Hi, I'd like you to start on a motorised panoramic selfie stick: a pole that gets longer, with a head that holds the phone and turns it right round at the press of a button. It's for travellers and families who want the whole view, and themselves, in the shot. We'd make about 100,000 a year for a retail chain's own-label range. They reopen the price every year, so this has to be a cheap product from day one, and returns would eat whatever is left.

It has to go in a day bag: 280 mm long at most when folded, shorter if you can, and at least 800 mm end to end with the head in line with the pole. Keep it under 300 g with batteries. It carries phones up to 500 g, lying on their side, 60 to 75 mm wide and about 7 mm thick without a case. The head turns endlessly both ways. On fresh batteries a turn takes 8 to 18 seconds, however the stick is held and with the phone up to 10 mm off centre. You set the head by hand anywhere from folded to in line, and it stays there. The pole mustn't sink with the phone overhead, or let the picture roll. People will grab the head while it turns, and that mustn't break it.

Shutter, left and right go where the hand is, with no cable to the phone. With the rear camera, people still need to see themselves. I want 8 hours of use from batteries that any kiosk sells. It should survive a 1 m drop. The bottom end takes a standard 1/4-20 tripod screw and a wrist cord. Dry weather only; nobody expects it to work in rain.

**Design reasoning**

The phone sets the loads. At 500 g it weighs 4.9 N, and I allow 1.1 N for yoke, head and clamp. With the pole level and fully out, the phone hangs about 670 mm beyond the handle's tube, so the moment there is about 4.2 N m, tubes included. With the pole upright, about 6.7 N tries to close it. With the head standing out sideways from a level pole, phone and clamp twist the pole by about 0.5 N m.

**Reach out of a short bag**

Three tubes, using all 280 mm of folded length, would reach only about 730 mm. Four would reach 800 mm, but I take a fifth and spend it on a shorter stick. The strokes are 147, 143, 139 and 135 mm, 564 mm together. The head folds forward over the handle, which gives 250 mm folded and 912 mm with the head in line. The price is one more joint that can wobble.

The tubes are stainless 304, 15.9 down to 9.5 mm across with 0.3 mm walls, rolled from strip and seam-welded. The second tube carries the worst moment: 4,200 N·mm over π × 7² × 0.3 = 46 mm³ is about 90 MPa, which is modest. A groove on each side keys every tube to the next, so the picture can't roll. That rules out twist locks, which need the tubes to turn in each other. Two sprung bronze half shells on each sliding tube's tail do the braking instead, at an estimated 15 to 20 N a joint against the 6.7 N. They also meet the next tube's rolled-in mouth at full stroke. An acetal bush in each tail runs on the next tube's ribs and is the closing stop.

**Battery in the hand, motor at the far end**

Cells in the head would load the wrist at the end of the reach, and the buttons would still need a link to the head. So cells, board and buttons sit in the handle, and only two wires go up the pole. They form a retractile cord of 95 turns, 6.0 mm across, inside the smallest tube. Its wire is about 1.3 m long and has to span 725 mm at full reach. The 4.3 mm holes in yoke and housing pass the finished plug, which is 4.1 mm across its corners, and a slit grommet then grips the lead in each. An anchor at the pole's tail takes the coil's pull. Four loose turns under the yoke pay out as the head tilts.

The motor is a bought 12 × 10 mm metal gear motor: 15 rpm at 6 V, 0.08 N m rated, 0.16 N m stalled. With the clamp straight on its shaft, 4.5 V would give 11 rpm, a turn in 5 seconds, which is too quick, and the gearbox would carry the phone. So it stands beside a steel spindle and drives it through 14 and 25 teeth. That gives 6.3 rpm free and 0.21 N m at stall. The worst load is 0.049 N m from a phone 10 mm off a level axis, or about 0.065 N m with the clamp's own overhang and friction. The head then turns at 4.3 rpm, or 14 seconds a turn. Two AAA cells would take about 26 seconds under that load, so there are three.

The spindle runs in two plain bushes 18.5 mm apart. With a 75 mm phone on a level axis, the upper one carries about 20 N and the lower 15 N.

A hand on the head must not strip the gears. The wheel is pinched between the spindle's flange and a keyed washer by a spring of 27 N/mm pressed 3.3 mm, so 89 N. With two faces, friction of 0.23 and a mean radius of 3.4 mm, it slips at 0.14 N m. The gearbox then sees 0.14 × 14/25 = 0.078 N m, just inside its rating, and the motor can still slip the clutch down to about 3 V. Nothing needs adjusting.

**Tilting round a spindle**

Pan and tilt axes cross, which keeps the head low but leaves no room for a through bolt. On the left the housing turns on a pressed-in steel pin. On the right a wing knob pulls an M4 bolt into a trapped nut and squeezes the yoke's cheek between a keyed sleeve and a bonded rubber washer. At an estimated 280 N finger-tight, the rubber alone holds 280 × 0.6 × 5.7 mm, about 1 N m. Phone and clamp need 0.37 N m. The sleeve keeps the cheek's rubbing from turning the bolt, so aiming doesn't loosen the lock.

**Holding the phone**

A screw clamp would be slow to use, so two sprung arms press the phone down on a silicone pad. One torsion spring of 1.4 mm wire lies in both arms' drums, which gives both arms the same torque and saves a spring. About 100 N·mm/rad wound up by 2.8 rad gives 280 N·mm. Less the give of its legs, that is some 5.4 N at each arm's 47.5 mm reach. Two arms hold 10.8 N against 4.9 N with the phone upside down. Each arm ends in a free-turning pair of silicone-sleeved fingers whose tips hook over the phone's front edge by about 3 mm. The phone's push stands some 27 mm in front of the left arm and twists it by 5.4 × 27 × 31 / (860 × 95), about 3°, and play in peg and hub makes that about 5°. Across 8 mm of thickness a tip then lifts by 0.7 mm. Hooks of 1 mm would keep 0.3 mm, on the round of the phone's edge, where they slide off; these keep 2.3 mm, though they may cover the rim of a screen that runs close to the edge. The pad's lip is 3 mm high because of the same round. The arms' lower stop lies 54° below their place on a 67 mm phone, so the folded tips pass the handle's sides with 1.4 mm to spare; at 58° they would strike it. A convex mirror on the back of the column serves the rear camera.

**Making and assembling it**

At 100,000 a year every plastic piece except the extruded grip core and foam earns a mould. ABS does for shells, housing, door and caps. Yoke, column and finger carriers are PC-ABS for the drop, and the arms are PC. The pinion is die-cast zinc, the wheel glass-filled nylon, and clips and battery contacts are stamped. Motor, pins, screws, sintered bush, switches and connectors are bought. The board carries Bluetooth for the shutter, an H-bridge and a resettable fuse. The cells' plug has three ways and won't enter the motor's two-way sockets.

The pole is built from the smallest tube outwards, with the lead already in it, and each mouth is rolled in after its tube has gone over the clips. So the pole can't be repaired. The drive is closed by four screws from below, the clamp comes off with one screw under the pad, and the control housing opens with four screws under the cells.

**Against the brief**

- Folded length: met, 250 mm.
- Extended length: met, 912 mm.
- Mass: not shown yet. Calculation gives about 290 g with cells, which leaves only some 10 g; the tubes alone are about 85 g and the cells 35 g, so a tenth more wall takes most of it. Samples must be weighed.
- Phone width: met. The arms' upper stop allows 85 mm, so a 75 mm phone still passes over the lip and under the hooks, and at 60 mm each arm still presses with about 4.8 N.
- Phone thickness: met. There are 8 mm between fingertips and column, so many cases won't fit.
- 500 g phone: the clamp holds it by calculation. Wobble is to be tested, because each joint overlaps by only about 27 mm and the first one sees some 160 N across it. If it is too much, some of the 112 mm spare in the extended length must go into overlap; tubes 30 mm longer would add some 15 g and break the mass limit. The arms also twist a few degrees under load, and the fingertips must stay hooked; by calculation 2.3 mm of their 3 mm stay over the phone's front. If they let go overhead, the phone falls on someone, so I won't release the model below until fingertips and pad lip have held on a swung pole.
- Turn time: met by calculation on fresh cells, 10 seconds free and 14 loaded. The lead's 1.7 Ω adds about half a second. At 3.6 V a loaded turn takes about 19 seconds.
- Endless turning: met from upright to in line, since no wire crosses the pan axis. Missed with the head leaning forward more than about 20° over the closed pole, or about 35° over the extended one: a turning phone then strikes the handle or the tubes. Clearing them at every lean would take a far taller yoke and a bulkier folded stick than the model below has, so I ask the buyer: is upright to in line enough, given that a level panorama needs more lean only when the pole points downward?
- Tilt range: met, from folded to past in line. Its hold is met by calculation.
- Pole sinking: met on the estimated brake force, to be tested. Roll is keyed, with 0.03 mm of play at each bush, about 1.2° either way over all four.
- Grabbed head: to be tested. The gearbox sees 0.078 of its rated 0.08 N m, a margin that a little more friction in the clutch, 0.24, would use up. So its spring must be softer; turning needs only 0.065 of the 0.14 N m.
- Controls at the hand, no cable to the phone: met.
- Seeing oneself: the mirror is there, but it is only 20 × 29 mm, so framing is to be tested. From 0.8 m it shows some 32° across, about half a phone camera's view, so it must be rounder to show a group. A lens under the left arm, as in the model, also sees that arm's eye 21° above its axis; the phone must go in the other way up, or the arm be moved.
- 8 hours: met on paper. AAA cells give nearer 0.9 than 1.2 Ah at 0.1 A, so about 9 hours of turning without a pause.
- 1 m drop: to be tested before release, with 2.8 J on each end and on the arms; what breaks must be thickened.
- Tripod thread and wrist cord: met, with a brass 1/4-20 bush 8 mm deep and a 2.8 mm eye.
- Price: not costed. Pieces, moulds and assembly must be, and the buyer asked for a target, before any mould is ordered.

design.py (build123d, millimetres) builds the pieces and their assembly, and ends with product, the parts list, where each made piece names the folder of its shop programs. Its other words: bodies: what moves as one, the first standing still; joins: how the copies of a body hold; joints: a tree, each at 0 in the pose drawn; after: joints that move first; holds_by: the pair that keeps a setting, or hand, or load; loose: taken away before the rest moves; stops: copies that meet at the end of a range; couples: gears, screws, belts and cables; springs: their two ends; cables: drawn only; order: each copy with the way it comes from, and how far; show: about six seconds of the product at work; stands: false if it is held, hung or bolted down; comes_out: pulls right out; carries: the load of its use; yearly: how many are made in a year; spec: the ratings, loads, sizes and flows of such a product; drives: what moves each axis; tools: tool points with their payload. Part 1 of 3:

FILE: design.py
"""Motorised panoramic selfie stick: a five-tube pole, a tilting head with a geared pan drive, and a sprung phone clamp.

The pole lies along y, the grip toward -y. Pieces of the handle have their origin on the pole's axis under the tilt axis,
the yoke and the head on the tilt axis, the arms on the hub's axis.
"""

from math import acos, asin, atan2, cos, degrees, hypot, pi, radians, sin, sqrt, tan

from build123d import *


DRAFT = 0.6  # degrees, on moulded walls
SHUT_OFF = 4  # degrees, on the edges of slots and windows along which the mould's halves shut on each other
PILOT = 1.6  # hole for a 2 mm tapping screw
SCREW_HOLE = 2.3
SCREW_WELL = 4.2  # room for its head
SCREW_L, LONG_SCREW_L = 6, 10

POLE_Z = 15.5
TILT_OFFSET = 25  # tilt axis above the pole's axis
TILT = -6
TILT_FOLDED, TILT_BACK = 93.3, -112.5
HUB_Z = 102  # arm hub above the tilt axis

# Pole: inch tube sizes in steps of 1/16
TUBE_D = [25.4 * n / 16 for n in (10, 9, 8, 7, 6)]
TUBE_WALL = 0.3
TAIL_FLANGE, TAIL_SPIGOT, TAIL_GRIP, TAIL_PLAY, TAIL_KEY_PLAY = 1.6, 3.9, 0.02, 0.08, 0.03  # the bush in each sliding tube's tail; grip and play a side
TAIL_BORE, TAIL_MOUTH_R, TAIL_SLOT = [9.6, 8, 6.5, 6.5], [1, 1, 0.9, 0.6], [0.95, 0.95, 0.95, 0.6]
TAIL_RIBS, TAIL_RIB_W, TAIL_RIB_H, TAIL_RIB_GRIP = (30, 90, 150), 0.8, 0.2, 0.04  # pairs of crush ribs on a closed spigot: a tight tube flattens them, and isn't swollen
TAIL_NOTCH_W, TAIL_NOTCH = 2, 0.6  # sinks the gate's scar under the stop face
POLE_TAIL, ANCHOR_T, ANCHOR_SPIGOT, ANCHOR_BORE = -217, 1.2, 1.4, 11
ANCHOR_R, ANCHOR_Z, ANCHOR_CHEEK_R, ANCHOR_CHEEK_T, ANCHOR_GROOVE = 4, 4.2, 5.4, 1.2, 1.35  # the saddle that the lead turns round
TUBE_TAIL = [POLE_TAIL, *(POLE_TAIL + ANCHOR_SPIGOT + TAIL_FLANGE + n * (TAIL_SPIGOT + TAIL_FLANGE) for n in range(4))]
TUBE_MOUTH = [-39.5, -38.5, -37, -35, -16]
GROOVE_DEPTH, GROOVE_FLOOR, GROOVE_FLANK, GROOVE_R = 1.15, 1.0, 60, 0.3
NECK, NECK_L, NECK_CONE = 0.4, 2.4, 0.8  # the mouth is rolled in as a stop
CLIP_T, CLIP_L, CLIP_SET = [0.38, 0.38, 0.35, 0.3], 24, 0.1  # sprung half shell: thickness, length, from the tube's tail
CLIP_CROWN, CLIP_ARC, CLIP_WING_SET, CLIP_FREE = 22, 61, 4, 0.08  # half angles of crown and wings, where the wings begin, the share by which the arcs are bent further
CLIP_TAB_W, CLIP_TAB_SET, CLIP_TAB_IN, CLIP_LAND = 2, 1, [0.6, 0.6, 0.6, 0.35], 0.4  # a tab reaches so far into the bush; a flat land follows each arc
WINDOW_PLAY, WINDOW_ROOM = 0.05, 0.3  # of a tab in its hole, along and round the tube
STROKE = [TUBE_MOUTH[n] - NECK_L - NECK_CONE - (TUBE_TAIL[n + 1] + CLIP_SET + CLIP_L) for n in range(4)]
PIN_Y, PIN_D, PIN_L, PIN_HOLE, PIN_SEAT = -20.5, 2, 16, 2.05, 1.98  # cross pin through the top tube and both walls of its socket
LEAD_Y, LEAD_HOLE, LEAD_TUBE_HOLE = -26.3, 4.3, 4.4  # where the lead leaves the pole; its plug passes
LEAD_D, CORE_WIRE_D = 1.6, 0.55  # a retractile cord: two AWG 32 cores in a polyurethane jacket, heat-set in its turns
GROMMET_D, GROMMET_L, GROMMET_HEAD_D, GROMMET_HEAD_T, GROMMET_BARB_D, GROMMET_NOSE = 4.5, 2.8, 5.3, 0.6, 5, 1
GROMMET_BORE, GROMMET_SLIT = 1.5, 1
COIL_FROM, COIL_R, COIL_PITCH, COIL_TURNS = -195, 2.2, 1.7, 95
SLACK_Y, SLACK_Z, SLACK_TURNS = -10, -32.5, 4  # turns of the lead under the yoke, which pay out as the head tilts

# Grip
GRIP_D, GRIP_FRONT, GRIP_END, GRIP_ROUND = 31, -123.5, -230, 3
CORE_D, CORE_WALL, CORE_RIB, FOAM_BORE = 21.8, 1, 1.2, 21.2
CAP_D, CAP_T, CAP_TAB_T = 22, 3.2, 2.2
CAP_TAB_X, CAP_TAB_D, CAP_EYE_X, CAP_EYE_D, CAP_TURN = -12.5, 15, -15, 2.8, -3
CAP_SPIGOT_D, CAP_SPIGOT_BORE, CAP_SLOT = 15.8, 12.6, 4.8
CAP_FINS, CAP_FIN_ARC = [gap + a for gap in (0, 180, 270) for a in (-24, 0, 24)], 10
TRIPOD_D, TRIPOD_PITCH = 6.35, 1.27  # tripod socket 1/4-20 UNC, ISO 1222
INSERT_D, INSERT_L, INSERT_GROOVE_D, INSERT_GROOVE_W, INSERT_CHAMFER, INSERT_SINK = 8, 8, 7.4, 1.5, 0.3, 0.3

# Control housing; z from the pole's axis
CASE_W, CASE_FAR, CASE_NEAR = 35.6, -39, GRIP_FRONT
CASE_FAR_R, CASE_NEAR_R, CASE_WALL = 2.5, 6, 1.3
PANEL_FILLET, BAY_FILLET = 0.7, 0.5  # inside corners
BELLY_R, CREASE_Z, SEAM_Z = 11, 8.8, 13.2
RIDGE_Y, RIDGE_Z, PANEL_SLOPE, PANEL_T, PANEL_FROM = -96, 22.3, 13, 1.5, -94.4
DOOR_Z, DOOR_T, DOOR_END = 20.8, 1.2, -94.2
DOOR_TAB_X, DOOR_TAB_W, DOOR_TAB_L, DOOR_TAB_T = 5.2, 4, 2, 1
DOOR_LEDGE_H, DOOR_LEDGE_T, DOOR_PLAY = 2, 1, 0.15
CATCH_W, CATCH_T, CATCH_L, CATCH_BARB, CATCH_RAMP = 7, 1, 10, 0.7, 35
NAIL_NOTCH_W, NAIL_NOTCH_H = 9, 0.9
DOOR_GROOVES = [(-80, 12), (-83, 8), (-86, 4)]  # thumb grip: y, length
CELL_D, CELL_L, CELL_NUB, CELL_PITCH, CELL_Z = 10.3, 44.3, 1.2, 10.5, 15.25  # AAA, IEC LR03; the bay takes the largest, 10.5 x 44.5
BAY_FAR, BAY_NEAR, BAY_WALL, BAY_WALL_Z, BAY_R = -43.7, -92.5, 1.1, 18.9, 5.35
CASE_SCREWS = [(x, y) for x in (-11.2, 11.2) for y in (-50, -86)]  # under the cells
CASE_SCREW_Z, CASE_BOSS_Z = 8.2, 7
SADDLES, SADDLE_W, SADDLE_T, SADDLE_GAP = (-55, -81), 19, 1.4, 0.4  # ribs round the outer tube
TUBE_SEAT_D = TUBE_D[0] + 0.06
CONTACT_T, CONTACT_R, CONTACT_H, CONTACT_BACK, CONTACT_GRIP = 0.3, 0.3, 7.1, 4.5, 0.16
TERMINAL_W, DIVIDER_W, DIVIDER_T = 7, 3, 0.7
BRIDGE_W = TERMINAL_W + CELL_PITCH
CELL_SPRING_D, CELL_SPRING_WIRE, CELL_SPRING_FREE = 6, 0.5, 8
BAY_LEAN = 0.05  # of each end wall, by its draft
CELL_SPRING_L = BAY_FAR - BAY_NEAR - 2 * (BAY_LEAN + CONTACT_T) - CELL_L
SHUTTER_AT, SHUTTER_D = (0, -106.5), 12.5
TURN_X, TURN_Y, TURN_D = 10.8, -116.5, 7.5
BUTTON_RISE, BUTTON_DOME, BUTTON_FLANGE, BUTTON_LIP, BUTTON_PLAY, BUTTON_STEM = 0.8, 0.8, 1, 0.8, 0.2, 2.4
BUTTON_FLOAT = 0.25  # between flange and panel, so that no switch is held down
FORK_W, FORK_L, BUTTON_KEY_W, BUTTON_KEY_H, BUTTON_KEY_PLAY = 3.6, 1.2, 1, 1.9, 0.15  # a fork on each flange straddles a rib of the panel
BOARD_Z, BOARD_T, BOARD_W, BOARD_FAR, BOARD_NEAR, BOARD_R = 10.6, 1, 31.6, -95, -121.6, 4
BOARD_SCREWS, BOARD_HOLE = [(12.4, -108), (-6.5, -98.8)], 2.2
BOARD_RESTS = [(-9, -119.8), (9, -119.8)]
SOCKETS = [(11.2, -98.6), (11.5, -115)]  # cells, motor; JST SH
CELL_PINS, MOTOR_PINS, PLUG_PITCH = 3, 2, 1  # the cells' plug is too wide for the motor's sockets; its middle way is empty
SOCKET_D, SOCKET_H, PLUG_D, PLUG_BACK_D, PLUG_H, PLUG_IN = 2.9, 4.25, 1.9, 2.8, 5, 2.95
MOTOR_SOCKET_W, MOTOR_SOCKET_D, MOTOR_SOCKET_L = 6, 3.4, 7
SWITCH_L, SWITCH_W, SWITCH_BODY_H, SWITCH_H, SWITCH_KNOB, SWITCH_TRAVEL = 4.2, 2.8, 1.4, 1.9, 1.8, 0.25

# Yoke; y and z from the tilt axis
YOKE_W, YOKE_GAP = 56, 43
CHEEK_R, CHEEK_BACK, CHEEK_KNEE_Z, CHEEK_BOTTOM, CHEEK_HEEL_Y = 16.8, 15, -8, -27, -9.5
BASE_FRONT, BASE_BACK, BASE_TOP, BASE_BOTTOM = -23.5, -17.5, -19.3, -34.3
CHEEK_RIM, CHEEK_RIB, CHEEK_POCKET, CHEEK_BOSS_D = 1.5, 1.1, 3.8, 15
RIBS_Y, RIBS_Z = (-11, 0, 11.3), (8.6, 0, -8.9, -17, -23)
FLOOR_Z, FLOOR_W, FLOOR_WINDOW_W, FLOOR_WINDOW_Y, FLOOR_CORE_Z = -21.6, 28, 25, -11.5, -23.6
SOCKET_OD, SOCKET_END, SOCKET_BACK = 13.4, -31.5, -13.5
GUARD_W, GUARD_T, GUARD_Z = 5, 2.4, -36.3
CHEEK_LEAD_IN, SOCKET_GRIP = 0.8, 0.02
PIVOT_D, PIVOT_L, PIVOT_SET = 5, 12, 0.8
KNOB_D, KNOB_DISC_T, KNOB_H, KNOB_WING_ROOT, KNOB_WING_TIP, KNOB_NOTCH = 19, 2.4, 12.6, 12, 4, 9
KNOB_SEAT, KNOB_HUB_H, KNOB_TURN = 5.2, 8.6, -30
LOCK_D, LOCK_FLANGE_D, LOCK_FLANGE_T, LOCK_SINK = 8, 14.6, 1.5, 1.2  # the lock sleeve; its flange is sunk in the right cheek
DOG_W, DOG_L, DOG_PLAY, LOCK_TAKE_UP = 2, 2.5, 0.05, 0.6
BOLT_D, BOLT_L, BOLT_PITCH, M4_AF, M4_HEAD, M4_NUT = 4, 20, 0.7, 7, 2.8, 3.2
FRICTION_D, FRICTION_BORE, FRICTION_T, FRICTION_SINK = 14, 8.4, 1, 0.4

# Motor housing; z along the pan axis
BOX_W, BOX_D, BOX_BOTTOM, BOX_RIM, BOX_WALL = 39, 18, -16, 15.4, 1.4
BOX_FILLET = 0.7  # inside, round the floor and all that stands on it
BREAST_Y, BREAST_W, RIDGE_BACK, RIDGE_W = -12.6, 19.5, 13.8, 10
BULGE_Y, BULGE_W, BULGE_BOTTOM, BULGE_SLOPE, BULGE_RIM = -16.5, 17, -11, 22, 13.2
TRUNNION_D, TRUNNION_X, TRUNNION_PAD_X = 16, 21.2, 17.35
LID_T, LID_LIP = 1.4, 1.4
BOX_SCREWS = [(x, y) for x in (-10.8, 10.8) for y in (-5.2, 5.2)]
BOX_LEAD_AT = (0, 9)
NUT_X = TRUNNION_PAD_X - M4_NUT
NUT_POST_W, NUT_POST_T, NUT_POST_GAP = 4, 1, 0.3  # the lid's post over the nut
FRICTION_X, KNOB_X, PIVOT_END = TRUNNION_X - FRICTION_SINK, YOKE_W / 2 - LOCK_SINK + LOCK_FLANGE_T, YOKE_W / 2 - PIVOT_SET - PIVOT_L
MOTOR_SOCKET_Z = BOX_BOTTOM + GROMMET_L + GROMMET_NOSE + PLUG_H - PLUG_IN  # its mouth: the grommet backs the plug

# Pan drive
MODULE, PINION_TEETH, WHEEL_TEETH, SHIFT, BACKLASH = 0.5, 14, 25, 0.3, 0.08
MOTOR_Y, MOTOR_Z = -MODULE * (PINION_TEETH + WHEEL_TEETH) / 2, 11
MOTOR_W, MOTOR_T, MOTOR_GEARS, MOTOR_CAN, MOTOR_BOSS_H, MOTOR_TAG_X, MOTOR_TAG_L = 12, 10, 9, 12, 0.8, 4, 2
SHAFT_D, SHAFT_FLAT, SHAFT_L, SHAFT_PLAY = 3, 2.5, 5.5, 0.05
GEAR_Z, GEAR_T, WHEEL_WEB, PINION_T = 12, 3, 2, 3.2
JOURNAL_D, JOURNAL_L, JOURNAL_PLAY = 5, 2, 0.12  # the pinion's hub, which runs greased in the lid
JAW_IN, JAW_OUT, JAW_W, JAW_L, JAW_GRIP, CRADLE_PLAY = 5.2, 7.2, 5, 1.6, 0.03, 0.15  # the lid's two jaws on the gearbox's top plate
SPINDLE_D, SPINDLE_AF, SPINDLE_FLANGE_D, SPINDLE_FLANGE_T, SPINDLE_TOP, SPINDLE_TAP = 6, 5, 8.6, 1, 24.4, 4.6
SPINDLE_FOOT_D, SPINDLE_BOTTOM, SPINDLE_DRILL, SPINDLE_FLATS_Z = 3, -4.5, 5.6, 17.8
SEAT_D, SEAT_AF, SEAT_Z, SEAT_FLATS_Z = 5, 4.2, 0.3, 12.8  # carries wheel and clutch; the flats run on into the wheel, so that the washer always bears on its web
BUSH_Z, BUSH_OD, BUSH_L, BUSH_FLANGE_D, BUSH_FLANGE_T = -1.5, 6, 4, 9, 1.5
THRUST_OD, THRUST_FLANGE_D, THRUST_T, THRUST_L, THRUST_KEY_W, THRUST_KEY_R = 8.2, 11, 1.1, 1.6, 1.6, 4.9
WASHER_T, WASHER_PLAY, CLUTCH_D, CLUTCH_WIRE, CLUTCH_L, CLUTCH_FREE = 0.76, 0.1, 8.4, 1.3, 8.6, 11.9
E_CLIP_D, E_CLIP_OD, E_CLIP_T, E_GROOVE_W = 3.2, 7, 0.6, 0.7  # DIN 6799 3.2
CLUTCH_Z = GEAR_Z - WASHER_T - CLUTCH_L
E_CLIP_Z = CLUTCH_Z - WASHER_T - E_CLIP_T
FOOT_SCREW_D, FOOT_SCREW_L, FOOT_SCREW_PITCH, FOOT_SCREW_HEAD_D, FOOT_SCREW_HEAD_H = 2.5, 5, 0.45, 5, 2.1

# Clamp; z along the pan axis, the screen faces -y
FOOT_W, FOOT_FRONT, FOOT_TOP, FOOT_R, FOOT_ROUND = 43, -15.2, 26, 4, 2.2
FOOT_WEB = FOOT_TOP - SPINDLE_TOP
FOOT_Z = BOX_RIM + LID_T + THRUST_T
COLUMN_W, COLUMN_FRONT, COLUMN_BACK, COLUMN_SPLIT, COLUMN_WALL = 25, 3, 14, 10, 2
COLUMN_RIBS, COLUMN_RIB_T, COLUMN_PAD_T, COLUMN_FILLET, FOOT_FILLET = (42, 62, 80), 1.4, 1.4, 1, 0.8
COVER_W, COVER_T, COVER_PROUD, COVER_FROM = 22.4, 1.4, 0.4, 20
MIRROR_W, MIRROR_H, MIRROR_Z, MIRROR_EDGE, MIRROR_R, MIRROR_SEAT = 20, 29, 61.5, 1.2, 75, 0.3
PAD_W, PAD_FRONT, PAD_BACK, PAD_T, PAD_R = 40, -14, 2.8, 3.4, 3
PAD_LIP_W, PAD_LIP_H, PAD_GROOVES, PAD_GROOVE_PITCH, PAD_GROOVE_W, PAD_GROOVE_H = 3, 3, 5, 2.4, 1, 0.3
PAD_STUDS, PAD_STUD_D, PAD_STUD_L, PAD_BARB_D, PAD_BARB_L = [(-16, -10.5), (16, -10.5)], 2.6, 2.5, 3.7, 2.2
POST_D, POST_END, KEY_R, KEY_ARC = 8, 27.4, 6, 36
HUB_CAP_D, HUB_CAP_T, DISH = 15.4, 1.1, 0.5
DRUM_D, DRUM_WALL, DRUM_SLEEVE_D, DRUM_SPLIT, DRUM_GAP, DRUM_BACK = 25, 1.5, 12.4, 22.4, 0.1, 31.5
DRUM_FILLET, DRUM_WINDOW_R, SLOT_FILLET = 0.75, 7.4, 0.5
HUB_WASHER_D, HUB_WASHER_T = 13, 1.2
ARM_W, ARM_T, ARM_OFFSET, ARM_ROOT, ARM_REACH, ARM_WALL = 8.4, 6.7, 13.2, 1.4, 47.5, 1.5
ARM_SLOT_W, ARM_SLOT_DEPTH = 2.2, 5.65
ARM_DOWN, ARM_UP = 54, 22  # folded, the fingertips pass the handle's sides
EYE_D, EYE_WELL_D, RIGHT_EYE_BACK = 12.5, 9, 23.3
SPRING_WIRE, SPRING_R, SPRING_TURNS, SPRING_PITCH, SPRING_PRELOAD = 1.4, 9.3, 7, 1.5, 160  # degrees that it is wound up on the phone
SPRING_KNEE, SPRING_THIGH, SPRING_LEG_U = 135, 0.6, 37  # each leg leaves the coil backward and turns by the knee into its arm's slot
CARRIER_FRONT, CARRIER_BACK, CARRIER_W, FINGER_PITCH, PEG_SET, PEG_D, PEG_L = 9, 15.5, 9.4, 20, 4.5, 5, 5
FINGER_L, FINGER_W, FINGER_R, FINGER_CORE = 18, 6.8, 2.3, 3.4
SLEEVE_W, SLEEVE_R, TIP_W, TIP_R, TIP_L, SLEEVE_STRETCH = 9.3, 3.4, 15.3, 3.4, 4, 0.03  # the tip hooks 3 mm over the phone's front, past its rounded edge
PEG_WASHER_D, PEG_WASHER_T, PEG_WASHER_WEB = 8.6, 2.7, 1.1
PHONE_L, PHONE_W, PHONE_T, PHONE_R, PHONE_FRONT, PHONE_X, PHONE_SINK = 138, 67, 6.9, 9.5, -4.6, 0, 0.15
SCREEN_L, SCREEN_W, SCREEN_T = 104, 58.5, 0.5

PHONE_Z = FOOT_TOP + PAD_T - PHONE_SINK
FINGER_Z = PHONE_Z + PHONE_W + SLEEVE_W / 2 - PHONE_SINK
PEG_X = sqrt(ARM_REACH**2 - (FINGER_Z - HUB_Z) ** 2)
EYE_U = sqrt(ARM_REACH**2 - ARM_OFFSET**2)
ARM_DROOP = degrees(atan2(ARM_OFFSET, EYE_U) - atan2(FINGER_Z - HUB_Z, PEG_X))
EYE_FRONT = CARRIER_BACK + DRUM_GAP
RIGHT_ARM_BACK, LEFT_ARM_FRONT = DRUM_SPLIT - DRUM_GAP / 2, DRUM_SPLIT + DRUM_GAP / 2
BOARD_TOP = BOARD_Z + BOARD_T

UP = Align.CENTER, Align.CENTER, Align.MIN
DOWN = Align.CENTER, Align.CENTER, Align.MAX
TO_BACK, TO_FRONT, FLIP = Rot(-90, 0, 0), Rot(90, 0, 0), Rot(180, 0, 0)  # a piece's z turned to +y, -y and -z
INSERT_PLACE = Pos(0, GRIP_END - CAP_T, 0) * TO_FRONT


def level(z):
    """A sketch plane in x and y."""
    return Plane.XY.offset(z)


def front(y):
    """A sketch plane in x and z; it faces -y."""
    return Plane.XZ.offset(-y)


def side(x):
    """A sketch plane in y and z."""
    return Plane.YZ.offset(x)


def sloping(y, z, angle):
    """A plane through (y, z) that rises toward +y."""
    return Plane((0, y, z), x_dir=(1, 0, 0), z_dir=(0, *polar(1, 90 + angle)))


def polar(r, angle):
    return r * cos(radians(angle)), r * sin(radians(angle))


def drafted(sketch, amount, angle=DRAFT):
    """Extrudes a sketch with draft: the material narrows away from the sketch."""
    solids = []
    for face in sketch.faces():
        way = face.normal_at() * (1 if amount > 0 else -1)
        prism = Solid.extrude(face, way * abs(amount))
        walls = [f for f in prism.faces() if abs(f.normal_at().dot(way)) < 0.01]
        solids.append(prism.draft(walls, Plane(face.center(), z_dir=way), angle))
    return solids


def pocket(sketch, amount, r):
    """The room of a drafted pocket, with the edges of its floor rounded."""
    mouth = sketch.faces()[0]
    with BuildPart() as room:
        add(drafted(sketch, amount))
        fillet(room.faces().sort_by(Axis(mouth.center(), mouth.normal_at() * amount))[-1].edges(), r)
    return room.part


def rooted(sketch, amount, r):
    """A rib or boss that grows with draft from the sketch to a floor, and meets it with a radius; a plate under the root lies in that floor."""
    top = sketch.faces()[0]
    floor = Plane(top.center() + top.normal_at() * amount, z_dir=top.normal_at() * amount)
    with BuildPart() as part:
        add(drafted(sketch, amount, -DRAFT))
        extrude(discs(floor, 2 * top.bounding_box().diagonal), r / 2)
        fillet([edge for face in part.faces() for root in face.inner_wires() for edge in root.edges()], r)
    return part.part


def slab(plane, u0, u1, v0, v1, r=0):
    """A rectangle between limits, with round corners."""
    with BuildSketch(plane) as sketch:
        with Locations(((u0 + u1) / 2, (v0 + v1) / 2)):
            RectangleRounded(abs(u1 - u0), abs(v1 - v0), r) if r else Rectangle(abs(u1 - u0), abs(v1 - v0))
    return sketch.sketch


def discs(plane, d, places=((0, 0),)):
    with BuildSketch(plane) as sketch:
        with Locations(*places):
            Circle(d / 2)
    return sketch.sketch


def outline(plane, points, radii=None):
    """A polygon; radii round its corners in turn."""
    area = sum(a[0] * b[1] - b[0] * a[1] for a, b in zip(points, [*points[1:], points[0]]))
    with BuildSketch(plane) as sketch:
        Polygon(*(points if area > 0 else points[::-1]), align=None)
        for point, r in zip(points, radii or ()):
            if r:
                fillet(sketch.vertices().sort_by_distance((*point, 0))[0], r)
    return sketch.sketch


def sector(plane, r0, r1, start, end):
    with BuildSketch(plane) as sketch:
        with BuildLine():
            inner, outer = CenterArc((0, 0), r0, start, end - start), CenterArc((0, 0), r1, start, end - start)
            Line(inner @ 0, outer @ 0)
            Line(inner @ 1, outer @ 1)
        make_face()
    return sketch.sketch


def turned(points, radii=None):
    """A solid of revolution about z through (radius, z) corners."""
    with BuildPart() as solid:
        revolve(outline(Plane.XZ, points, radii), Axis.Z)
    return solid.part


def washer(bore, d, thickness):
    return turned([(bore / 2, 0), (d / 2, 0), (d / 2, thickness), (bore / 2, thickness)])


# ---------------------------------------------------------------- pole


def tube_outline(plane, d, skin=0, neck=0):
    """The face of a grooved tube that lies skin under its outside."""
    floor, half = d / 2 - GROOVE_DEPTH - skin, GROOVE_FLOOR / 2 + skin * tan(radians(GROOVE_FLANK / 2))
    mouth = half + 3 / tan(radians(GROOVE_FLANK))
    with BuildSketch(plane) as sketch:
        Circle(d / 2 - neck - skin)
        with PolarLocations(0, 2):
            Polygon((floor, -half), (floor + 3, -mouth), (floor + 3, mouth), (floor, half), align=None, mode=Mode.SUBTRACT)
        corners = [v for v in sketch.vertices() if abs(v.Y) > half - 0.01]
        fillet([v for v in corners if abs(v.Y) < half + 0.01], GROOVE_R + skin)
        fillet([v for v in sketch.vertices() if abs(hypot(v.X, v.Y) - (d / 2 - neck - skin)) < 0.001], GROOVE_R + TUBE_WALL - skin)
    return sketch.sketch


def window_arc(n):
    """From and to, in degrees from the crown of tube n: the hole for a clip's tab."""
    (x, z), (dx, dz) = clip_knee(n), polar(clip_tab_radius(n), 90 - CLIP_CROWN)
    outside = x + clip_tab_radius(n) + CLIP_T[n - 1] + WINDOW_ROOM
    return degrees(atan2(x + dx, z + dz)), degrees(asin(outside / (TUBE_D[n] / 2 - TUBE_WALL)))


def windows(n):
    start, end = window_arc(n)
    return [arc for crown in (90, 270) for arc in ((crown + start, crown + end), (crown - end, crown - start))]


def tube(n, necked=True):
    d, tail, mouth = TUBE_D[n], TUBE_TAIL[n], TUBE_MOUTH[n]
    necked = necked and n < 4
    with BuildPart() as part:
        for skin, mode in ((0, Mode.ADD), (TUBE_WALL, Mode.SUBTRACT)):
            plain_to = mouth - (NECK_L + NECK_CONE) * necked
            extrude(tube_outline(front(plain_to), d, skin), plain_to - tail, mode=mode)
            if necked:
                loft([tube_outline(front(plain_to), d, skin), tube_outline(front(mouth - NECK_L), d, skin, NECK)], ruled=True, mode=mode)
                extrude(tube_outline(front(mouth), d, skin, NECK), NECK_L, mode=mode)
        if n:
            plane = front(tail + CLIP_SET + CLIP_TAB_SET - WINDOW_PLAY)
            for arc in windows(n):
                extrude(sector(plane, d / 2 - 2 * TUBE_WALL, d / 2 + TUBE_WALL, *arc), CLIP_TAB_W + 2 * WINDOW_PLAY, dir=(0, 1, 0), mode=Mode.SUBTRACT)
        if n == 4:
            extrude(discs(level(0), PIN_HOLE, [(0, PIN_Y)]), d, both=True, mode=Mode.SUBTRACT)
            extrude(discs(level(0), LEAD_TUBE_HOLE, [(0, LEAD_Y)]), -d, mode=Mode.SUBTRACT)
    return part.part


def make_outer_tube():
    return tube(0)


def make_second_tube():
    return tube(1)


def make_third_tube():
    return tube(2)


def make_fourth_tube():
    return tube(3)


def make_top_tube():
    return tube(4)


def clip_top(n):
    """The clip on tube n slides with its crown in the bore of the tube round it."""
    return TUBE_D[n - 1] / 2 - TUBE_WALL


def clip_radius(n):
    """Outer radius of crown and wings at which the wings' edges stand on tube n."""
    lands, wall = Vector(polar(CLIP_LAND, -CLIP_CROWN)) + Vector(polar(CLIP_LAND, -CLIP_ARC)), Vector(polar(1, 90 - CLIP_ARC))
    edge, growth = Vector(0, clip_top(n)) + lands - wall * CLIP_T[n - 1], wall - Vector(0, 1)
    along = edge.dot(growth)
    return (sqrt(along**2 - growth.length**2 * (edge.length**2 - TUBE_D[n] ** 2 / 4)) - along) / growth.length**2


def clip_tab_radius(n):
    return 2 * CLIP_T[n - 1]


def clip_wing(n):
    """(x, z) of the middle of a wing's arc, which a flat land parts from the crown's."""
    x, z = polar(CLIP_LAND, -CLIP_CROWN)
    return x, z + clip_top(n) - clip_radius(n)


def clip_knee(n):
    """(x, z) of the middle of the tab's bend."""
    (x, z), (dx, dz) = clip_wing(n), polar(clip_radius(n) - CLIP_T[n - 1] - clip_tab_radius(n), 90 - CLIP_CROWN)
    return x + dx, z + dz


def clip_tab_length(n):
    x, z = clip_knee(n)
    return z - sqrt((TUBE_D[n] / 2 - TUBE_WALL - CLIP_TAB_IN[n - 1]) ** 2 - (x + clip_tab_radius(n) + CLIP_T[n - 1]) ** 2)


def friction_clip(n):
    """Sprung half shell on the tail of tube n. Its wings are spread by 0.2 to 0.3 mm, three times what the tubes' sizes stray, and a pair brakes with 15 to 20 N.
    Two tabs stand in the tube's holes and pin its tail bush. A jig's jaws hold the pair flat while the next tube goes over them"""
    t, r, bend = CLIP_T[n - 1], clip_radius(n), clip_tab_radius(n)
    knee, wing = (front(y).shift_origin((x, y, z)) for y, (x, z) in ((CLIP_TAB_SET, clip_knee(n)), (CLIP_WING_SET, clip_wing(n))))
    with BuildPart() as part:
        extrude(slab(knee.offset(CLIP_TAB_SET).rotated((0, CLIP_CROWN, 0)), -CLIP_LAND, 0, bend, bend + t), -CLIP_L)
        extrude(sector(knee, bend, bend + t, 0, 90 - CLIP_CROWN), CLIP_TAB_W, dir=(0, 1, 0))
        extrude(slab(knee, bend, bend + t, 0, -clip_tab_length(n)), -CLIP_TAB_W)
        extrude(sector(wing, r - t, r, 90 - CLIP_ARC, 90 - CLIP_CROWN), CLIP_L - CLIP_WING_SET, dir=(0, 1, 0))
        extrude(slab(wing.rotated((0, CLIP_ARC, 0)), 0, CLIP_LAND, r - t, r), CLIP_WING_SET - CLIP_L)
        mirror(about=Plane.YZ)
        extrude(sector(front(0).shift_origin((0, 0, clip_top(n) - r)), r - t, r, 90 - CLIP_CROWN, 90 + CLIP_CROWN), CLIP_L, dir=(0, 1, 0))
    return part.part


def make_second_tube_clip():
    return friction_clip(1)


def make_third_tube_clip():
    return friction_clip(2)


def make_fourth_tube_clip():
    return friction_clip(3)


def make_top_tube_clip():
    return friction_clip(4)


def tail_slots(n):
    """Room for the clips' tabs; it widens toward the flange, where it is open."""
    end, bore = CLIP_SET + CLIP_TAB_SET + CLIP_TAB_W + 2 * WINDOW_PLAY, TUBE_D[n] / 2 - TUBE_WALL
    floor = bore - TAIL_SLOT[n - 1]
    with BuildPart() as part:
        for start, stop in windows(n):
            add(drafted(sector(front(end), floor - 0.5, bore + 2, start - 2, stop + 2), end + TAIL_FLANGE, -SHUT_OFF))
        extrude(discs(front(end), 2 * floor), end + TAIL_FLANGE, mode=Mode.SUBTRACT)
    return part.part


def tail_gaps(n):
    """The smallest tube's ribs leave no wall, and part the spigot."""
    spigot, inside = TUBE_D[n] / 2 - TUBE_WALL, TAIL_BORE[n - 1] / 2 - 0.3
    if spigot - GROOVE_DEPTH - TAIL_BORE[n - 1] / 2 >= 0.5:
        return []
    return [gap for s in (-1, 1) for gap in drafted(slab(front(0), s * inside, s * spigot, -GROOVE_FLOOR, GROOVE_FLOOR), -TAIL_SPIGOT, -SHUT_OFF)]


def tail_bush(n):
    """In the tail of tube n, which ends at y = 0. Its round mouth leads the coil in over the cut edge; its flange runs on the ribs of the tube round it, against twist, and is the closing stop"""
    bore, flange, spigot = TAIL_BORE[n - 1] / 2, clip_top(n) - TAIL_PLAY, TUBE_D[n] / 2 - TUBE_WALL
    section = [(bore, -TAIL_FLANGE), (flange - 0.4, -TAIL_FLANGE), (flange + 0.2, 0.6 - TAIL_FLANGE), (flange + 0.2, 0.1), (spigot + 0.1, TAIL_SPIGOT - 0.4), (spigot - 0.3, TAIL_SPIGOT), (bore, TAIL_SPIGOT)]
    gaps = tail_gaps(n)
    with BuildPart() as part:
        extrude(tube_outline(front(0), TUBE_D[n - 1], TUBE_WALL + TAIL_KEY_PLAY, TAIL_PLAY - TAIL_KEY_PLAY), TAIL_FLANGE)
        extrude(tube_outline(front(0), TUBE_D[n], TUBE_WALL - TAIL_GRIP, 0 if gaps else TAIL_RIB_H), -TAIL_SPIGOT)
        if not gaps:
            with BuildSketch(front(0)):
                for angle in TAIL_RIBS:
                    Rectangle(TUBE_D[n], TAIL_RIB_W, rotation=angle)
                Circle(spigot + TAIL_RIB_GRIP, mode=Mode.INTERSECT)
            extrude(amount=-TAIL_SPIGOT)
        revolve(outline(Plane.XY, section, [TAIL_MOUTH_R[n - 1], 0, 0, 0, 0, 0, 0.3]), Axis.Y, mode=Mode.INTERSECT)
        add([tail_slots(n), *gaps], mode=Mode.SUBTRACT)
        extrude(slab(front(TAIL_SPIGOT), -TAIL_NOTCH_W / 2, TAIL_NOTCH_W / 2, 0, flange), TAIL_NOTCH, mode=Mode.SUBTRACT)
    return part.part


def make_second_tube_bush():
    return tail_bush(1)


def make_third_tube_bush():
    return tail_bush(2)


def make_fourth_tube_bush():
    return tail_bush(3)


def make_top_tube_bush():
    return tail_bush(4)


def make_lead_anchor():
    """Caps the outer tube's tail, at y = 0. The lead is laid in through the slit and pressed into the groove round the saddle, where the coil's pull only draws it deeper"""
    spigot, half, saddle = TUBE_D[0] / 2 - TUBE_WALL, ANCHOR_GROOVE / 2, [(-ANCHOR_T / 2, ANCHOR_Z)]
    with BuildPart() as part:
        extrude(tube_outline(front(0), TUBE_D[0], TUBE_WALL - TAIL_GRIP), -ANCHOR_SPIGOT)
        revolve(outline(Plane.XY, [(ANCHOR_BORE / 2, 0), (spigot + 1.1, 0), (spigot - 0.3, ANCHOR_SPIGOT), (ANCHOR_BORE / 2, ANCHOR_SPIGOT)]), Axis.Y, mode=Mode.INTERSECT)
        extrude(discs(front(0), CAP_SPIGOT_D), ANCHOR_T)
        with BuildPart():
            extrude(discs(side(0), 2 * ANCHOR_CHEEK_R, saddle), CAP_SLOT, both=True)
            add(drafted(slab(front(0), -half - ANCHOR_CHEEK_T, half + ANCHOR_CHEEK_T, -CAP_D, CAP_D), CAP_D), mode=Mode.INTERSECT)
        with BuildPart(mode=Mode.SUBTRACT):
            add(drafted(slab(front(ANCHOR_SPIGOT), -half, half, -CAP_D, CAP_D), CAP_D, -DRAFT))
            extrude(discs(side(0), 2 * ANCHOR_R, saddle), CAP_SLOT, both=True, mode=Mode.SUBTRACT)
            extrude(slab(side(0), -ANCHOR_T / 2, CAP_D, ANCHOR_Z - ANCHOR_R, ANCHOR_Z + ANCHOR_R), CAP_SLOT, both=True, mode=Mode.SUBTRACT)
    return part.part


def make_lead_grommet():
    """Slit, so that it goes round the finished lead; its hole squeezes it tight. The head bears at z = 0"""
    bore, r, head = GROMMET_BORE / 2, GROMMET_D / 2, GROMMET_HEAD_D / 2
    tip = GROMMET_L + GROMMET_NOSE
    with BuildPart() as part:
        add(turned([(bore, -GROMMET_HEAD_T), (head, -GROMMET_HEAD_T), (head, 0), (r, 0), (r, GROMMET_L), (GROMMET_BARB_D / 2, GROMMET_L), (r - 0.4, tip), (bore, tip)]))
        extrude(slab(level(tip), 0, GROMMET_HEAD_D, -GROMMET_SLIT / 2, GROMMET_SLIT / 2), -tip - GROMMET_HEAD_T, mode=Mode.SUBTRACT)
    return part.part


# ---------------------------------------------------------------- grip


def core_section(plane):
    """A tube on four ribs; the lead runs between the upper two"""
    with BuildSketch(plane) as sketch:
        Circle(CORE_D / 2)
        Circle(CORE_D / 2 - CORE_WALL, mode=Mode.SUBTRACT)
        with PolarLocations((CORE_D / 2 - CORE_WALL / 2 + TUBE_D[0] / 2 + 0.03) / 2, 4, 45):
            Rectangle(CORE_D / 2 - CORE_WALL / 2 - TUBE_D[0] / 2 - 0.03, CORE_RIB)
    return sketch.sketch


def make_grip_core():
    with BuildPart() as part:
        extrude(core_section(front(GRIP_FRONT)), GRIP_FRONT - GRIP_END)
    return part.part


def make_foam_grip():
    with BuildPart() as part:
        section = [(FOAM_BORE / 2, GRIP_END), (GRIP_D / 2, GRIP_END), (GRIP_D / 2, GRIP_FRONT), (FOAM_BORE / 2, GRIP_FRONT)]
        revolve(outline(Plane.XY, section, [0, GRIP_ROUND, GRIP_ROUND, 0]), Axis.Y)
    return part.part


def make_end_cap():
    """The spigot's end backs the lead anchor, on which the tubes close."""
    face, end = GRIP_END - CAP_T, POLE_TAIL - ANCHOR_T
    with BuildPart() as part:
        with BuildSketch(front(GRIP_END)):
            with Locations((CAP_TAB_X, 0)):
                Circle(CAP_TAB_D / 2)
            root = CAP_D / 2 - 0.3
            lean = degrees(asin((root - CAP_TAB_D / 2) / -CAP_TAB_X))
            (x0, z0), (x1, z1) = polar(root, 90 + lean), polar(CAP_TAB_D / 2, 90 + lean)
            Polygon((x0, z0), (CAP_TAB_X + x1, z1), (CAP_TAB_X + x1, -z1), (x0, -z0), align=None)
        extrude(amount=CAP_TAB_T)
        fillet([e for e in part.faces().sort_by(Axis.Y)[0].edges() if e.center().X < x0 - 1], 0.5)
        add(drafted(discs(front(GRIP_END), CAP_D), CAP_T, 2))
        fillet(part.faces().sort_by(Axis.Y)[0].edges(), 0.5)
        add(drafted(discs(front(GRIP_END), CAP_SPIGOT_D), GRIP_END - end))
        for middle in CAP_FINS:  # fins between the core's ribs carry the glue
            fin = sector(front(GRIP_END), CAP_SPIGOT_D / 2 - 1, CORE_D / 2 - CORE_WALL - 0.03, middle - CAP_FIN_ARC / 2, middle + CAP_FIN_ARC / 2)
            add(drafted(fin, GRIP_END - end + 1))
        room = end - (face + INSERT_L + 1.8)
        add(drafted(discs(front(end), CAP_SPIGOT_BORE), room), mode=Mode.SUBTRACT)
        add(drafted(slab(front(end), -CAP_SLOT / 2, CAP_SLOT / 2, 0, CAP_D), room), mode=Mode.SUBTRACT)  # clears the anchor's saddle
        add(INSERT_PLACE * turned([(0, -INSERT_L), *insert_profile(), (0, 0)]), mode=Mode.SUBTRACT)
        extrude(discs(front(GRIP_END), CAP_EYE_D, [(CAP_EYE_X, 0)]), CAP_T, mode=Mode.SUBTRACT)
    return part.part


def insert_profile():
    """(radius, z) from the inner end out: two knurled bands with a groove between them."""
    r, groove = INSERT_D / 2, (-INSERT_L - INSERT_GROOVE_W) / 2
    return [(r - INSERT_CHAMFER, -INSERT_L), (r, INSERT_CHAMFER - INSERT_L), (r, groove), (INSERT_GROOVE_D / 2, groove), (INSERT_GROOVE_D / 2, groove + INSERT_GROOVE_W), (r, groove + INSERT_GROOVE_W), (r, 0)]


def make_tripod_insert():
    """Bush with the 1/4-20 UNC tripod thread; the end cap is moulded over it."""
    bore = TRIPOD_D / 2
    return turned([(bore, -INSERT_L), *insert_profile(), (bore + INSERT_SINK, 0), (bore, -INSERT_SINK)])


# ---------------------------------------------------------------- control housing


def case_plan(z, inset=0):
    half, far, near = CASE_W / 2 - inset, CASE_FAR - inset, CASE_NEAR + inset
    return outline(level(z), [(half, far), (-half, far), (-half, near), (half, near)], [CASE_FAR_R - inset] * 2 + [CASE_NEAR_R - inset] * 2)


def panel_z(y):
    return RIDGE_Z + (y - RIDGE_Y) * tan(radians(PANEL_SLOPE))


def under_panel(depth):
    """All that lies deeper than depth under the ridge and the sloping button panel."""
    end = CASE_NEAR - 5
    with BuildPart() as part:
        extrude(outline(side(0), [(0, 0), (0, RIDGE_Z - depth), (RIDGE_Y, RIDGE_Z - depth), (end, panel_z(end) - depth), (end, 0)]), CASE_W, both=True)
    return part.part


def belly(inset=0):
    """The lower shell's body: upright sides, then flanks that run tangent into a round keel."""
    half, r = CASE_W / 2, BELLY_R - inset
    lean = degrees(atan2(CREASE_Z, half) - acos(BELLY_R / hypot(half, CREASE_Z)))
    x, z = polar(r, lean)
    reach = (SEAM_Z - z) * -tan(radians(lean))
    with BuildPart() as part:
        with BuildSketch(front(0)):
            Circle(r)
            Polygon((x, z), (x + reach, SEAM_Z), (-x - reach, SEAM_Z), (-x, z), align=None)
        extrude(amount=-CASE_NEAR + 5)
        add(drafted(case_plan(SEAM_Z, inset), -SEAM_Z - BELLY_R - 1), mode=Mode.INTERSECT)
    return part.part


def lower_shell_ribs():
    """Screw bosses, saddles and board rests"""
    with BuildPart() as part:
        add(drafted(discs(level(CASE_BOSS_Z), SCREW_WELL, CASE_SCREWS), -CASE_BOSS_Z - BELLY_R, -DRAFT))
        for x, y in CASE_SCREWS:
            add(drafted(slab(level(CASE_BOSS_Z - 0.5), x, x * 1.6, y - 0.5, y + 0.5), -BELLY_R, -DRAFT))
        for y in SADDLES:
            add(drafted(slab(level(0), -CASE_W / 2, CASE_W / 2, y - SADDLE_T / 2, y + SADDLE_T / 2), -BELLY_R, -DRAFT))
        for x, y in BOARD_RESTS:
            add(drafted(slab(level(BOARD_Z), x - 0.5, x + 0.5, y + 0.5, CASE_NEAR), -BOARD_Z - BELLY_R, -DRAFT))
        add(belly(CASE_WALL / 2), mode=Mode.INTERSECT)
    return part.part


def lead_notch(y):
    """Way for the lead over the tube, into the grip; it is laid in from the seam"""
    return slab(front(y), -LEAD_D / 2 - 0.2, LEAD_D / 2 + 0.2, 0, SEAM_Z)


def catch_notch(y):
    """Window for the door's barb, which hooks under the upper shell's rim; a fingernail presses it in here"""
    sill, half = DOOR_Z - CATCH_L - 0.4, NAIL_NOTCH_W / 2
    foot = half - (SEAM_Z - sill) * tan(radians(SHUT_OFF))
    return outline(front(y), [(-foot, sill), (foot, sill), (half, SEAM_Z), (-half, SEAM_Z)])


def make_lower_shell():
    with BuildPart() as part:
        add(belly())
        add(belly(CASE_WALL), mode=Mode.SUBTRACT)
        add(lower_shell_ribs())
        extrude(discs(front(CASE_FAR + 1), TUBE_SEAT_D), CASE_FAR - CASE_NEAR + 2, mode=Mode.SUBTRACT)
        extrude(lead_notch(CASE_NEAR - 1), -CASE_WALL - 2, mode=Mode.SUBTRACT)
        extrude(catch_notch(CASE_FAR), CASE_WALL + 0.5, mode=Mode.SUBTRACT)
        add(drafted(discs(level(CASE_BOSS_Z), PILOT, CASE_SCREWS), CASE_SCREW_Z - CASE_BOSS_Z - SCREW_L - 0.7), mode=Mode.SUBTRACT)
    return part.part


def bay(grow=0):
    """The room of the three cells: a flat floor with round sides, open upward."""
    half, floor, r = CELL_PITCH + BAY_R + grow, CELL_Z - CELL_D / 2 - grow, BAY_R + grow
    top = half + (DOOR_Z - floor) * tan(radians(DRAFT))
    with BuildPart() as part:
        extrude(outline(front(CASE_FAR), [(-half, floor), (half, floor), (top, DOOR_Z), (-top, DOOR_Z)], [r, r, 0, 0]), CASE_FAR - CASE_NEAR)
        add(drafted(slab(level(DOOR_Z), -CASE_W, CASE_W, BAY_FAR + grow, BAY_NEAR - grow), -DOOR_Z), mode=Mode.INTERSECT)
    return part.part


def board_room():
    with BuildPart() as part:
        add(drafted(case_plan(SEAM_Z, CASE_WALL), RIDGE_Z - SEAM_Z))
        add(under_panel(PANEL_T), mode=Mode.INTERSECT)
        behind_ridge = split(part.part, front(RIDGE_Y + 0.5), Keep.BOTTOM, Mode.PRIVATE)
        top = [e for e in part.edges() if e.bounding_box().min.Z > SEAM_Z + 1]
        fillet([e for e in top if (e.center() - Vector(0, RIDGE_Y, RIDGE_Z - PANEL_T)).length > 1], PANEL_FILLET)
        add(behind_ridge)  # square under the door's tabs, where the mould's halves shut
        split(bisect_by=front(BAY_NEAR - BAY_WALL / 2), keep=Keep.TOP)
    return part.part


def board_bosses():
    """The board's bosses, a key for each button and a guide outside each of the door's tabs"""
    with BuildPart() as part:
        add(drafted(discs(level(BOARD_TOP), SCREW_WELL, BOARD_SCREWS), RIDGE_Z - BOARD_TOP, -DRAFT))
        for (x, y), d in zip(BUTTONS, (SHUTTER_D, TURN_D, TURN_D)):
            near, far = y + d / 2 + BUTTON_PLAY + 0.4, y + d / 2 + BUTTON_LIP + FORK_L + 0.4
            add(drafted(slab(level(panel_z(near) - PANEL_T - BUTTON_KEY_H), x - BUTTON_KEY_W / 2, x + BUTTON_KEY_W / 2, near, far), 2 * BUTTON_KEY_H, -DRAFT))
        for s in (-1, 1):
            x = s * (DOOR_TAB_X + DOOR_TAB_W / 2 + DOOR_PLAY)
            add(drafted(slab(level(BAY_WALL_Z + 0.6), x, x + s, PANEL_FROM - 0.3, PANEL_FROM - 3.4), PANEL_T + 1, -DRAFT))
        add(under_panel(PANEL_T / 2), mode=Mode.INTERSECT)
    return part.part

def make_upper_shell():
    floor = CELL_Z - CELL_D / 2
    far_wall = CASE_FAR - CASE_WALL
    with BuildPart() as part:
        add(drafted(case_plan(SEAM_Z), RIDGE_Z - SEAM_Z))
        add(under_panel(0), mode=Mode.INTERSECT)
        fillet([e for e in part.edges() if e.center().Y < RIDGE_Y - 1 and e.bounding_box().min.Z > SEAM_Z + 1], 0.7)
        add(board_room(), mode=Mode.SUBTRACT)
        with BuildPart():
            add(bay(BAY_WALL))
            Box(CASE_W - 2 * CASE_WALL - 0.3, -2 * CASE_NEAR, 2 * DOOR_Z, mode=Mode.INTERSECT)
        extrude(slab(level(DOOR_Z), -CASE_W, CASE_W, 0, PANEL_FROM), 5, mode=Mode.SUBTRACT)
        add(drafted(discs(level(floor), SCREW_WELL + 2.2, CASE_SCREWS), CASE_BOSS_Z - floor))
        for y in SADDLES:
            add(drafted(slab(level(floor - 0.5), -SADDLE_W / 2, SADDLE_W / 2, y - SADDLE_T / 2, y + SADDLE_T / 2), SADDLE_GAP + 0.5 - floor))
        extrude(discs(front(0), TUBE_SEAT_D), -CASE_NEAR, mode=Mode.SUBTRACT)
        with BuildPart(mode=Mode.SUBTRACT) as room:
            add(bay())
            fillet([e for e in room.edges() if e.center().Z < DOOR_Z - 1 and e.bounding_box().size.Y < 1], BAY_FILLET)
        # the two low walls that the contacts straddle
        half = CELL_PITCH + BAY_R
        add(drafted(slab(level(DOOR_Z), -half, half, far_wall, PANEL_FROM), BAY_WALL_Z - DOOR_Z), mode=Mode.SUBTRACT)
        add(drafted(slab(level(DOOR_Z), -half, half, far_wall, BAY_FAR + BAY_WALL - 2 * BAY_LEAN), SEAM_Z - DOOR_Z), mode=Mode.SUBTRACT)
        for x in (-CELL_PITCH / 2, CELL_PITCH / 2):
            extrude(outline(front(BAY_FAR - 11), [(x - 1.2, floor), (x + 1.2, floor), (x + 0.45, floor + 1.6), (x - 0.45, floor + 1.6)]), BAY_FAR - BAY_NEAR - 22)
        add(drafted(discs(level(CELL_Z), SCREW_WELL + 0.1, CASE_SCREWS), CASE_SCREW_Z - CELL_Z), mode=Mode.SUBTRACT)
        extrude(discs(level(CASE_SCREW_Z), SCREW_HOLE, CASE_SCREWS), -3, mode=Mode.SUBTRACT)
        for s, wall in ((1, BAY_FAR), (-1, BAY_NEAR)):  # a rib parts bridge and terminal
            x = s * CELL_PITCH / 2
            add(drafted(slab(level(floor - 0.3), x - DIVIDER_W / 2, x + DIVIDER_W / 2, wall + s * 0.3, wall - s * DIVIDER_T), BAY_WALL_Z - floor + 0.3))
        # a fingernail lifts the door here; the chamfered sill leads its catch in
        sill, inside = DOOR_Z - NAIL_NOTCH_H, far_wall - 0.3
        notch = [(inside, SEAM_Z + 0.5), (far_wall - 0.1, SEAM_Z + 0.5), (far_wall + 0.1, sill - 1.6), (CASE_FAR - 0.4, sill), (0, sill), (0, DOOR_Z), (inside, DOOR_Z)]
        with BuildPart(mode=Mode.SUBTRACT):
            extrude(outline(side(0), notch), NAIL_NOTCH_W, both=True)
            add(drafted(slab(level(DOOR_Z), -NAIL_NOTCH_W / 2, NAIL_NOTCH_W / 2, 0, BAY_FAR), SEAM_Z - DOOR_Z), mode=Mode.INTERSECT)
        add(board_bosses())
        add(drafted(discs(level(BOARD_TOP), PILOT, BOARD_SCREWS), SCREW_L - BOARD_T + 0.7), mode=Mode.SUBTRACT)
        extrude(discs(level(SEAM_Z), SHUTTER_D + 2 * BUTTON_PLAY, [SHUTTER_AT]), RIDGE_Z, mode=Mode.SUBTRACT)
        extrude(discs(level(SEAM_Z), TURN_D + 2 * BUTTON_PLAY, [(-TURN_X, TURN_Y), (TURN_X, TURN_Y)]), RIDGE_Z, mode=Mode.SUBTRACT)
    return part.part


def make_battery_door():
    """Two tabs go between guides under the panel, and the ledge at the other end inside the rim. The square barb holds until it is pressed in, with about 7 N."""
    top, catch_y, ledge = DOOR_Z + DOOR_T, CASE_FAR - CASE_WALL - DOOR_PLAY, CELL_PITCH + BAY_R - DOOR_PLAY
    tip, tip_y, barb_y, barb_z = DOOR_Z - CATCH_L, catch_y - 0.4, catch_y + 0.1 + CATCH_BARB, SEAM_Z - 0.05
    with BuildPart() as part:
        extrude(case_plan(DOOR_Z, 0.1), DOOR_T)
        split(bisect_by=front(DOOR_END), keep=Keep.BOTTOM)
        chamfer(part.faces().sort_by(Axis.Z)[-1].edges(), 0.3)
        for y, length in DOOR_GROOVES:
            extrude(slab(level(top), -length / 2, length / 2, y - 0.55, y + 0.55, 0.5), -0.25, mode=Mode.SUBTRACT)
        for x in (-DOOR_TAB_X, DOOR_TAB_X):
            tab = [(DOOR_END + 2, DOOR_Z), (DOOR_END, DOOR_Z), (DOOR_END, DOOR_Z - 0.1), (DOOR_END - DOOR_TAB_L, DOOR_Z - 0.1), (DOOR_END - DOOR_TAB_L, DOOR_Z - 0.1 - DOOR_TAB_T), (DOOR_END + 1, DOOR_Z - 0.1 - DOOR_TAB_T)]
            extrude(outline(side(x), tab), DOOR_TAB_W / 2, both=True)
        chamfer(part.faces().sort_by(Axis.Y)[:2].edges().filter_by(Axis.Z), 0.5)
        for s in (-1, 1):
            root, bottom = s * (NAIL_NOTCH_W / 2 + 0.2), DOOR_Z - DOOR_LEDGE_H
            extrude(outline(front(catch_y), [(root, DOOR_Z), (s * ledge, DOOR_Z), (s * ledge, bottom + 1), (s * (ledge - 0.8), bottom), (root, bottom)]), DOOR_LEDGE_T)
        ramp = (barb_y - tip_y) / tan(radians(CATCH_RAMP))
        catch = [(catch_y, DOOR_Z), (catch_y, barb_z), (barb_y, barb_z), (barb_y, tip + ramp), (tip_y, tip), (tip_y - 0.25, tip), (catch_y - CATCH_T + 0.1, barb_z), (catch_y - CATCH_T, DOOR_Z)]
        with BuildPart():
            extrude(outline(side(0), catch), CATCH_W, both=True)
            add(drafted(slab(level(DOOR_Z), -CATCH_W / 2, CATCH_W / 2, 0, BAY_FAR), -CATCH_L), mode=Mode.INTERSECT)
    return part.part


def contact(width):
    """Folded over a wall of the bay, whose face is y = 0 and whose top z = 0; the long leg, at -y, meets the cell."""
    span = BAY_WALL - CONTACT_GRIP
    with BuildPart() as part:
        for grow, mode in ((CONTACT_T, Mode.ADD), (0, Mode.SUBTRACT)):
            y0, y1, top = CONTACT_GRIP / 2 - grow, CONTACT_GRIP / 2 + span + grow, CONTACT_R + grow
            extrude(outline(side(0), [(y0, top), (y1, top), (y1, CONTACT_R - CONTACT_H), (y0, CONTACT_R - CONTACT_H)], [top, top, 0, 0]), width / 2, both=True, mode=mode)
        extrude(slab(side(0), BAY_WALL / 2, 2 * BAY_WALL, -CONTACT_BACK, -CONTACT_H), width, both=True, mode=Mode.SUBTRACT)
    return part.part


def make_cell_bridge():
    return contact(BRIDGE_W)


def make_cell_terminal():
    return contact(TERMINAL_W)


def make_cell_spring():
    return washer(CELL_SPRING_D - 2 * CELL_SPRING_WIRE, CELL_SPRING_D, CELL_SPRING_L)


def button_seat(y, drop=0):
    """The panel's underside at a button, seen from the top of its switch."""
    return sloping(0, panel_z(y) - PANEL_T - BOARD_TOP - SWITCH_H - drop, PANEL_SLOPE)


def button(d, y):
    """A domed cap whose flange lies under the sloping panel, where its fork keeps it from turning; its stem stands on the switch."""
    seat, flange = button_seat(y), button_seat(y, BUTTON_FLOAT)
    crown, gap = PANEL_T + BUTTON_RISE + BUTTON_DOME, BUTTON_KEY_W / 2 + BUTTON_KEY_PLAY
    dome_r = (d / 2) ** 2 / (2 * BUTTON_DOME) + BUTTON_DOME / 2
    lean = crown * tan(radians(PANEL_SLOPE))
    centre = seat.from_local_coords((0, lean, crown - dome_r))
    with BuildPart() as part:
        add(drafted(discs(level(0), d), 12))
        with Locations(Location(centre, (90, 0, 0))):
            Sphere(dome_r, mode=Mode.INTERSECT)
        split(bisect_by=flange, keep=Keep.TOP)
        with BuildPart():
            extrude(discs(level(-2), d + 2 * BUTTON_LIP), 12)
            extrude(slab(level(-2), -FORK_W / 2, FORK_W / 2, 0, d / 2 + BUTTON_LIP + FORK_L, 0.4), 12)
            extrude(slab(level(-2), -gap, gap, d / 2 + BUTTON_PLAY + 0.1, d), 12, mode=Mode.SUBTRACT)
            split(bisect_by=flange, keep=Keep.BOTTOM)
            split(bisect_by=button_seat(y, BUTTON_FLOAT + BUTTON_FLANGE), keep=Keep.TOP)
        with BuildPart(mode=Mode.SUBTRACT):
            add(drafted(discs(level(-2), d - 2.4), 12))
            split(bisect_by=button_seat(y, 1.2 - PANEL_T - BUTTON_RISE), keep=Keep.BOTTOM)
        add(drafted(discs(level(0), BUTTON_STEM), seat.origin.Z + PANEL_T + BUTTON_RISE - 0.5, -DRAFT))
    return part.part


def make_shutter_button():
    return button(SHUTTER_D, SHUTTER_AT[1])


def make_turn_button():
    return button(TURN_D, TURN_Y)


def board_outline():
    half = BOARD_W / 2
    return outline(level(0), [(half, BOARD_FAR), (-half, BOARD_FAR), (-half, BOARD_NEAR), (half, BOARD_NEAR)], [1, 1, BOARD_R + 0.5, BOARD_R + 0.5])


def make_control_board():
    """Bluetooth chip with crystal and printed antenna, regulator, H-bridge, switches and sockets"""
    with BuildPart() as part:
        extrude(board_outline(), BOARD_T)
        extrude(discs(level(0), BOARD_HOLE, BOARD_SCREWS), BOARD_T, mode=Mode.SUBTRACT)
    return part.part


def make_switch_body():
    with BuildPart() as part:
        Box(SWITCH_L, SWITCH_W, SWITCH_BODY_H, align=UP)
        with GridLocations(SWITCH_L, 1.6, 2, 2):
            Box(0.5, 0.6, 0.3, align=UP)
        extrude(discs(level(SWITCH_BODY_H), SWITCH_KNOB + 0.1), -0.5 - SWITCH_TRAVEL, mode=Mode.SUBTRACT)
    return part.part


def make_switch_plunger():
    with BuildPart() as part:
        extrude(discs(level(SWITCH_H), SWITCH_KNOB), SWITCH_BODY_H - 0.5 - SWITCH_H)
    return part.part


def plug_section(z, pins, play=0):
    """Keyed by a rib on one side."""
    with BuildSketch(level(z)) as sketch:
        Rectangle((pins + 1) * PLUG_PITCH + play, PLUG_D - 0.4 + play)
        with Locations((0, 0.4)):
            Rectangle(1 + play, PLUG_D - 0.4 + play)
    return sketch.sketch


def board_socket(pins):
    with BuildPart() as part:
        Box((pins + 2) * PLUG_PITCH, SOCKET_D, SOCKET_H, align=UP)
        extrude(plug_section(SOCKET_H, pins, -0.02), -PLUG_IN, mode=Mode.SUBTRACT)
    return part.part


def make_cell_socket():
    return board_socket(CELL_PINS)


def make_socket():
    return board_socket(MOTOR_PINS)


def make_motor_socket():
    """On the motor's two wires; its mouth lies where a board socket's does."""
    with BuildPart() as part:
        with Locations((0, 0, SOCKET_H)):
            Box(MOTOR_SOCKET_W, MOTOR_SOCKET_D, MOTOR_SOCKET_L, align=DOWN)
        extrude(plug_section(SOCKET_H, MOTOR_PINS, -0.02), -PLUG_IN, mode=Mode.SUBTRACT)
    return part.part


def wire_plug(pins):
    half = (pins + 1) * PLUG_PITCH / 2
    with BuildPart() as part:
        extrude(plug_section(SOCKET_H - PLUG_IN, pins), PLUG_IN + 0.1)
        extrude(slab(level(SOCKET_H + 0.1), -half, half, -PLUG_BACK_D / 2, PLUG_BACK_D / 2), PLUG_H - PLUG_IN - 0.1)
    return part.part


def make_cell_plug():
    return wire_plug(CELL_PINS)


def make_plug():
    return wire_plug(MOTOR_PINS)
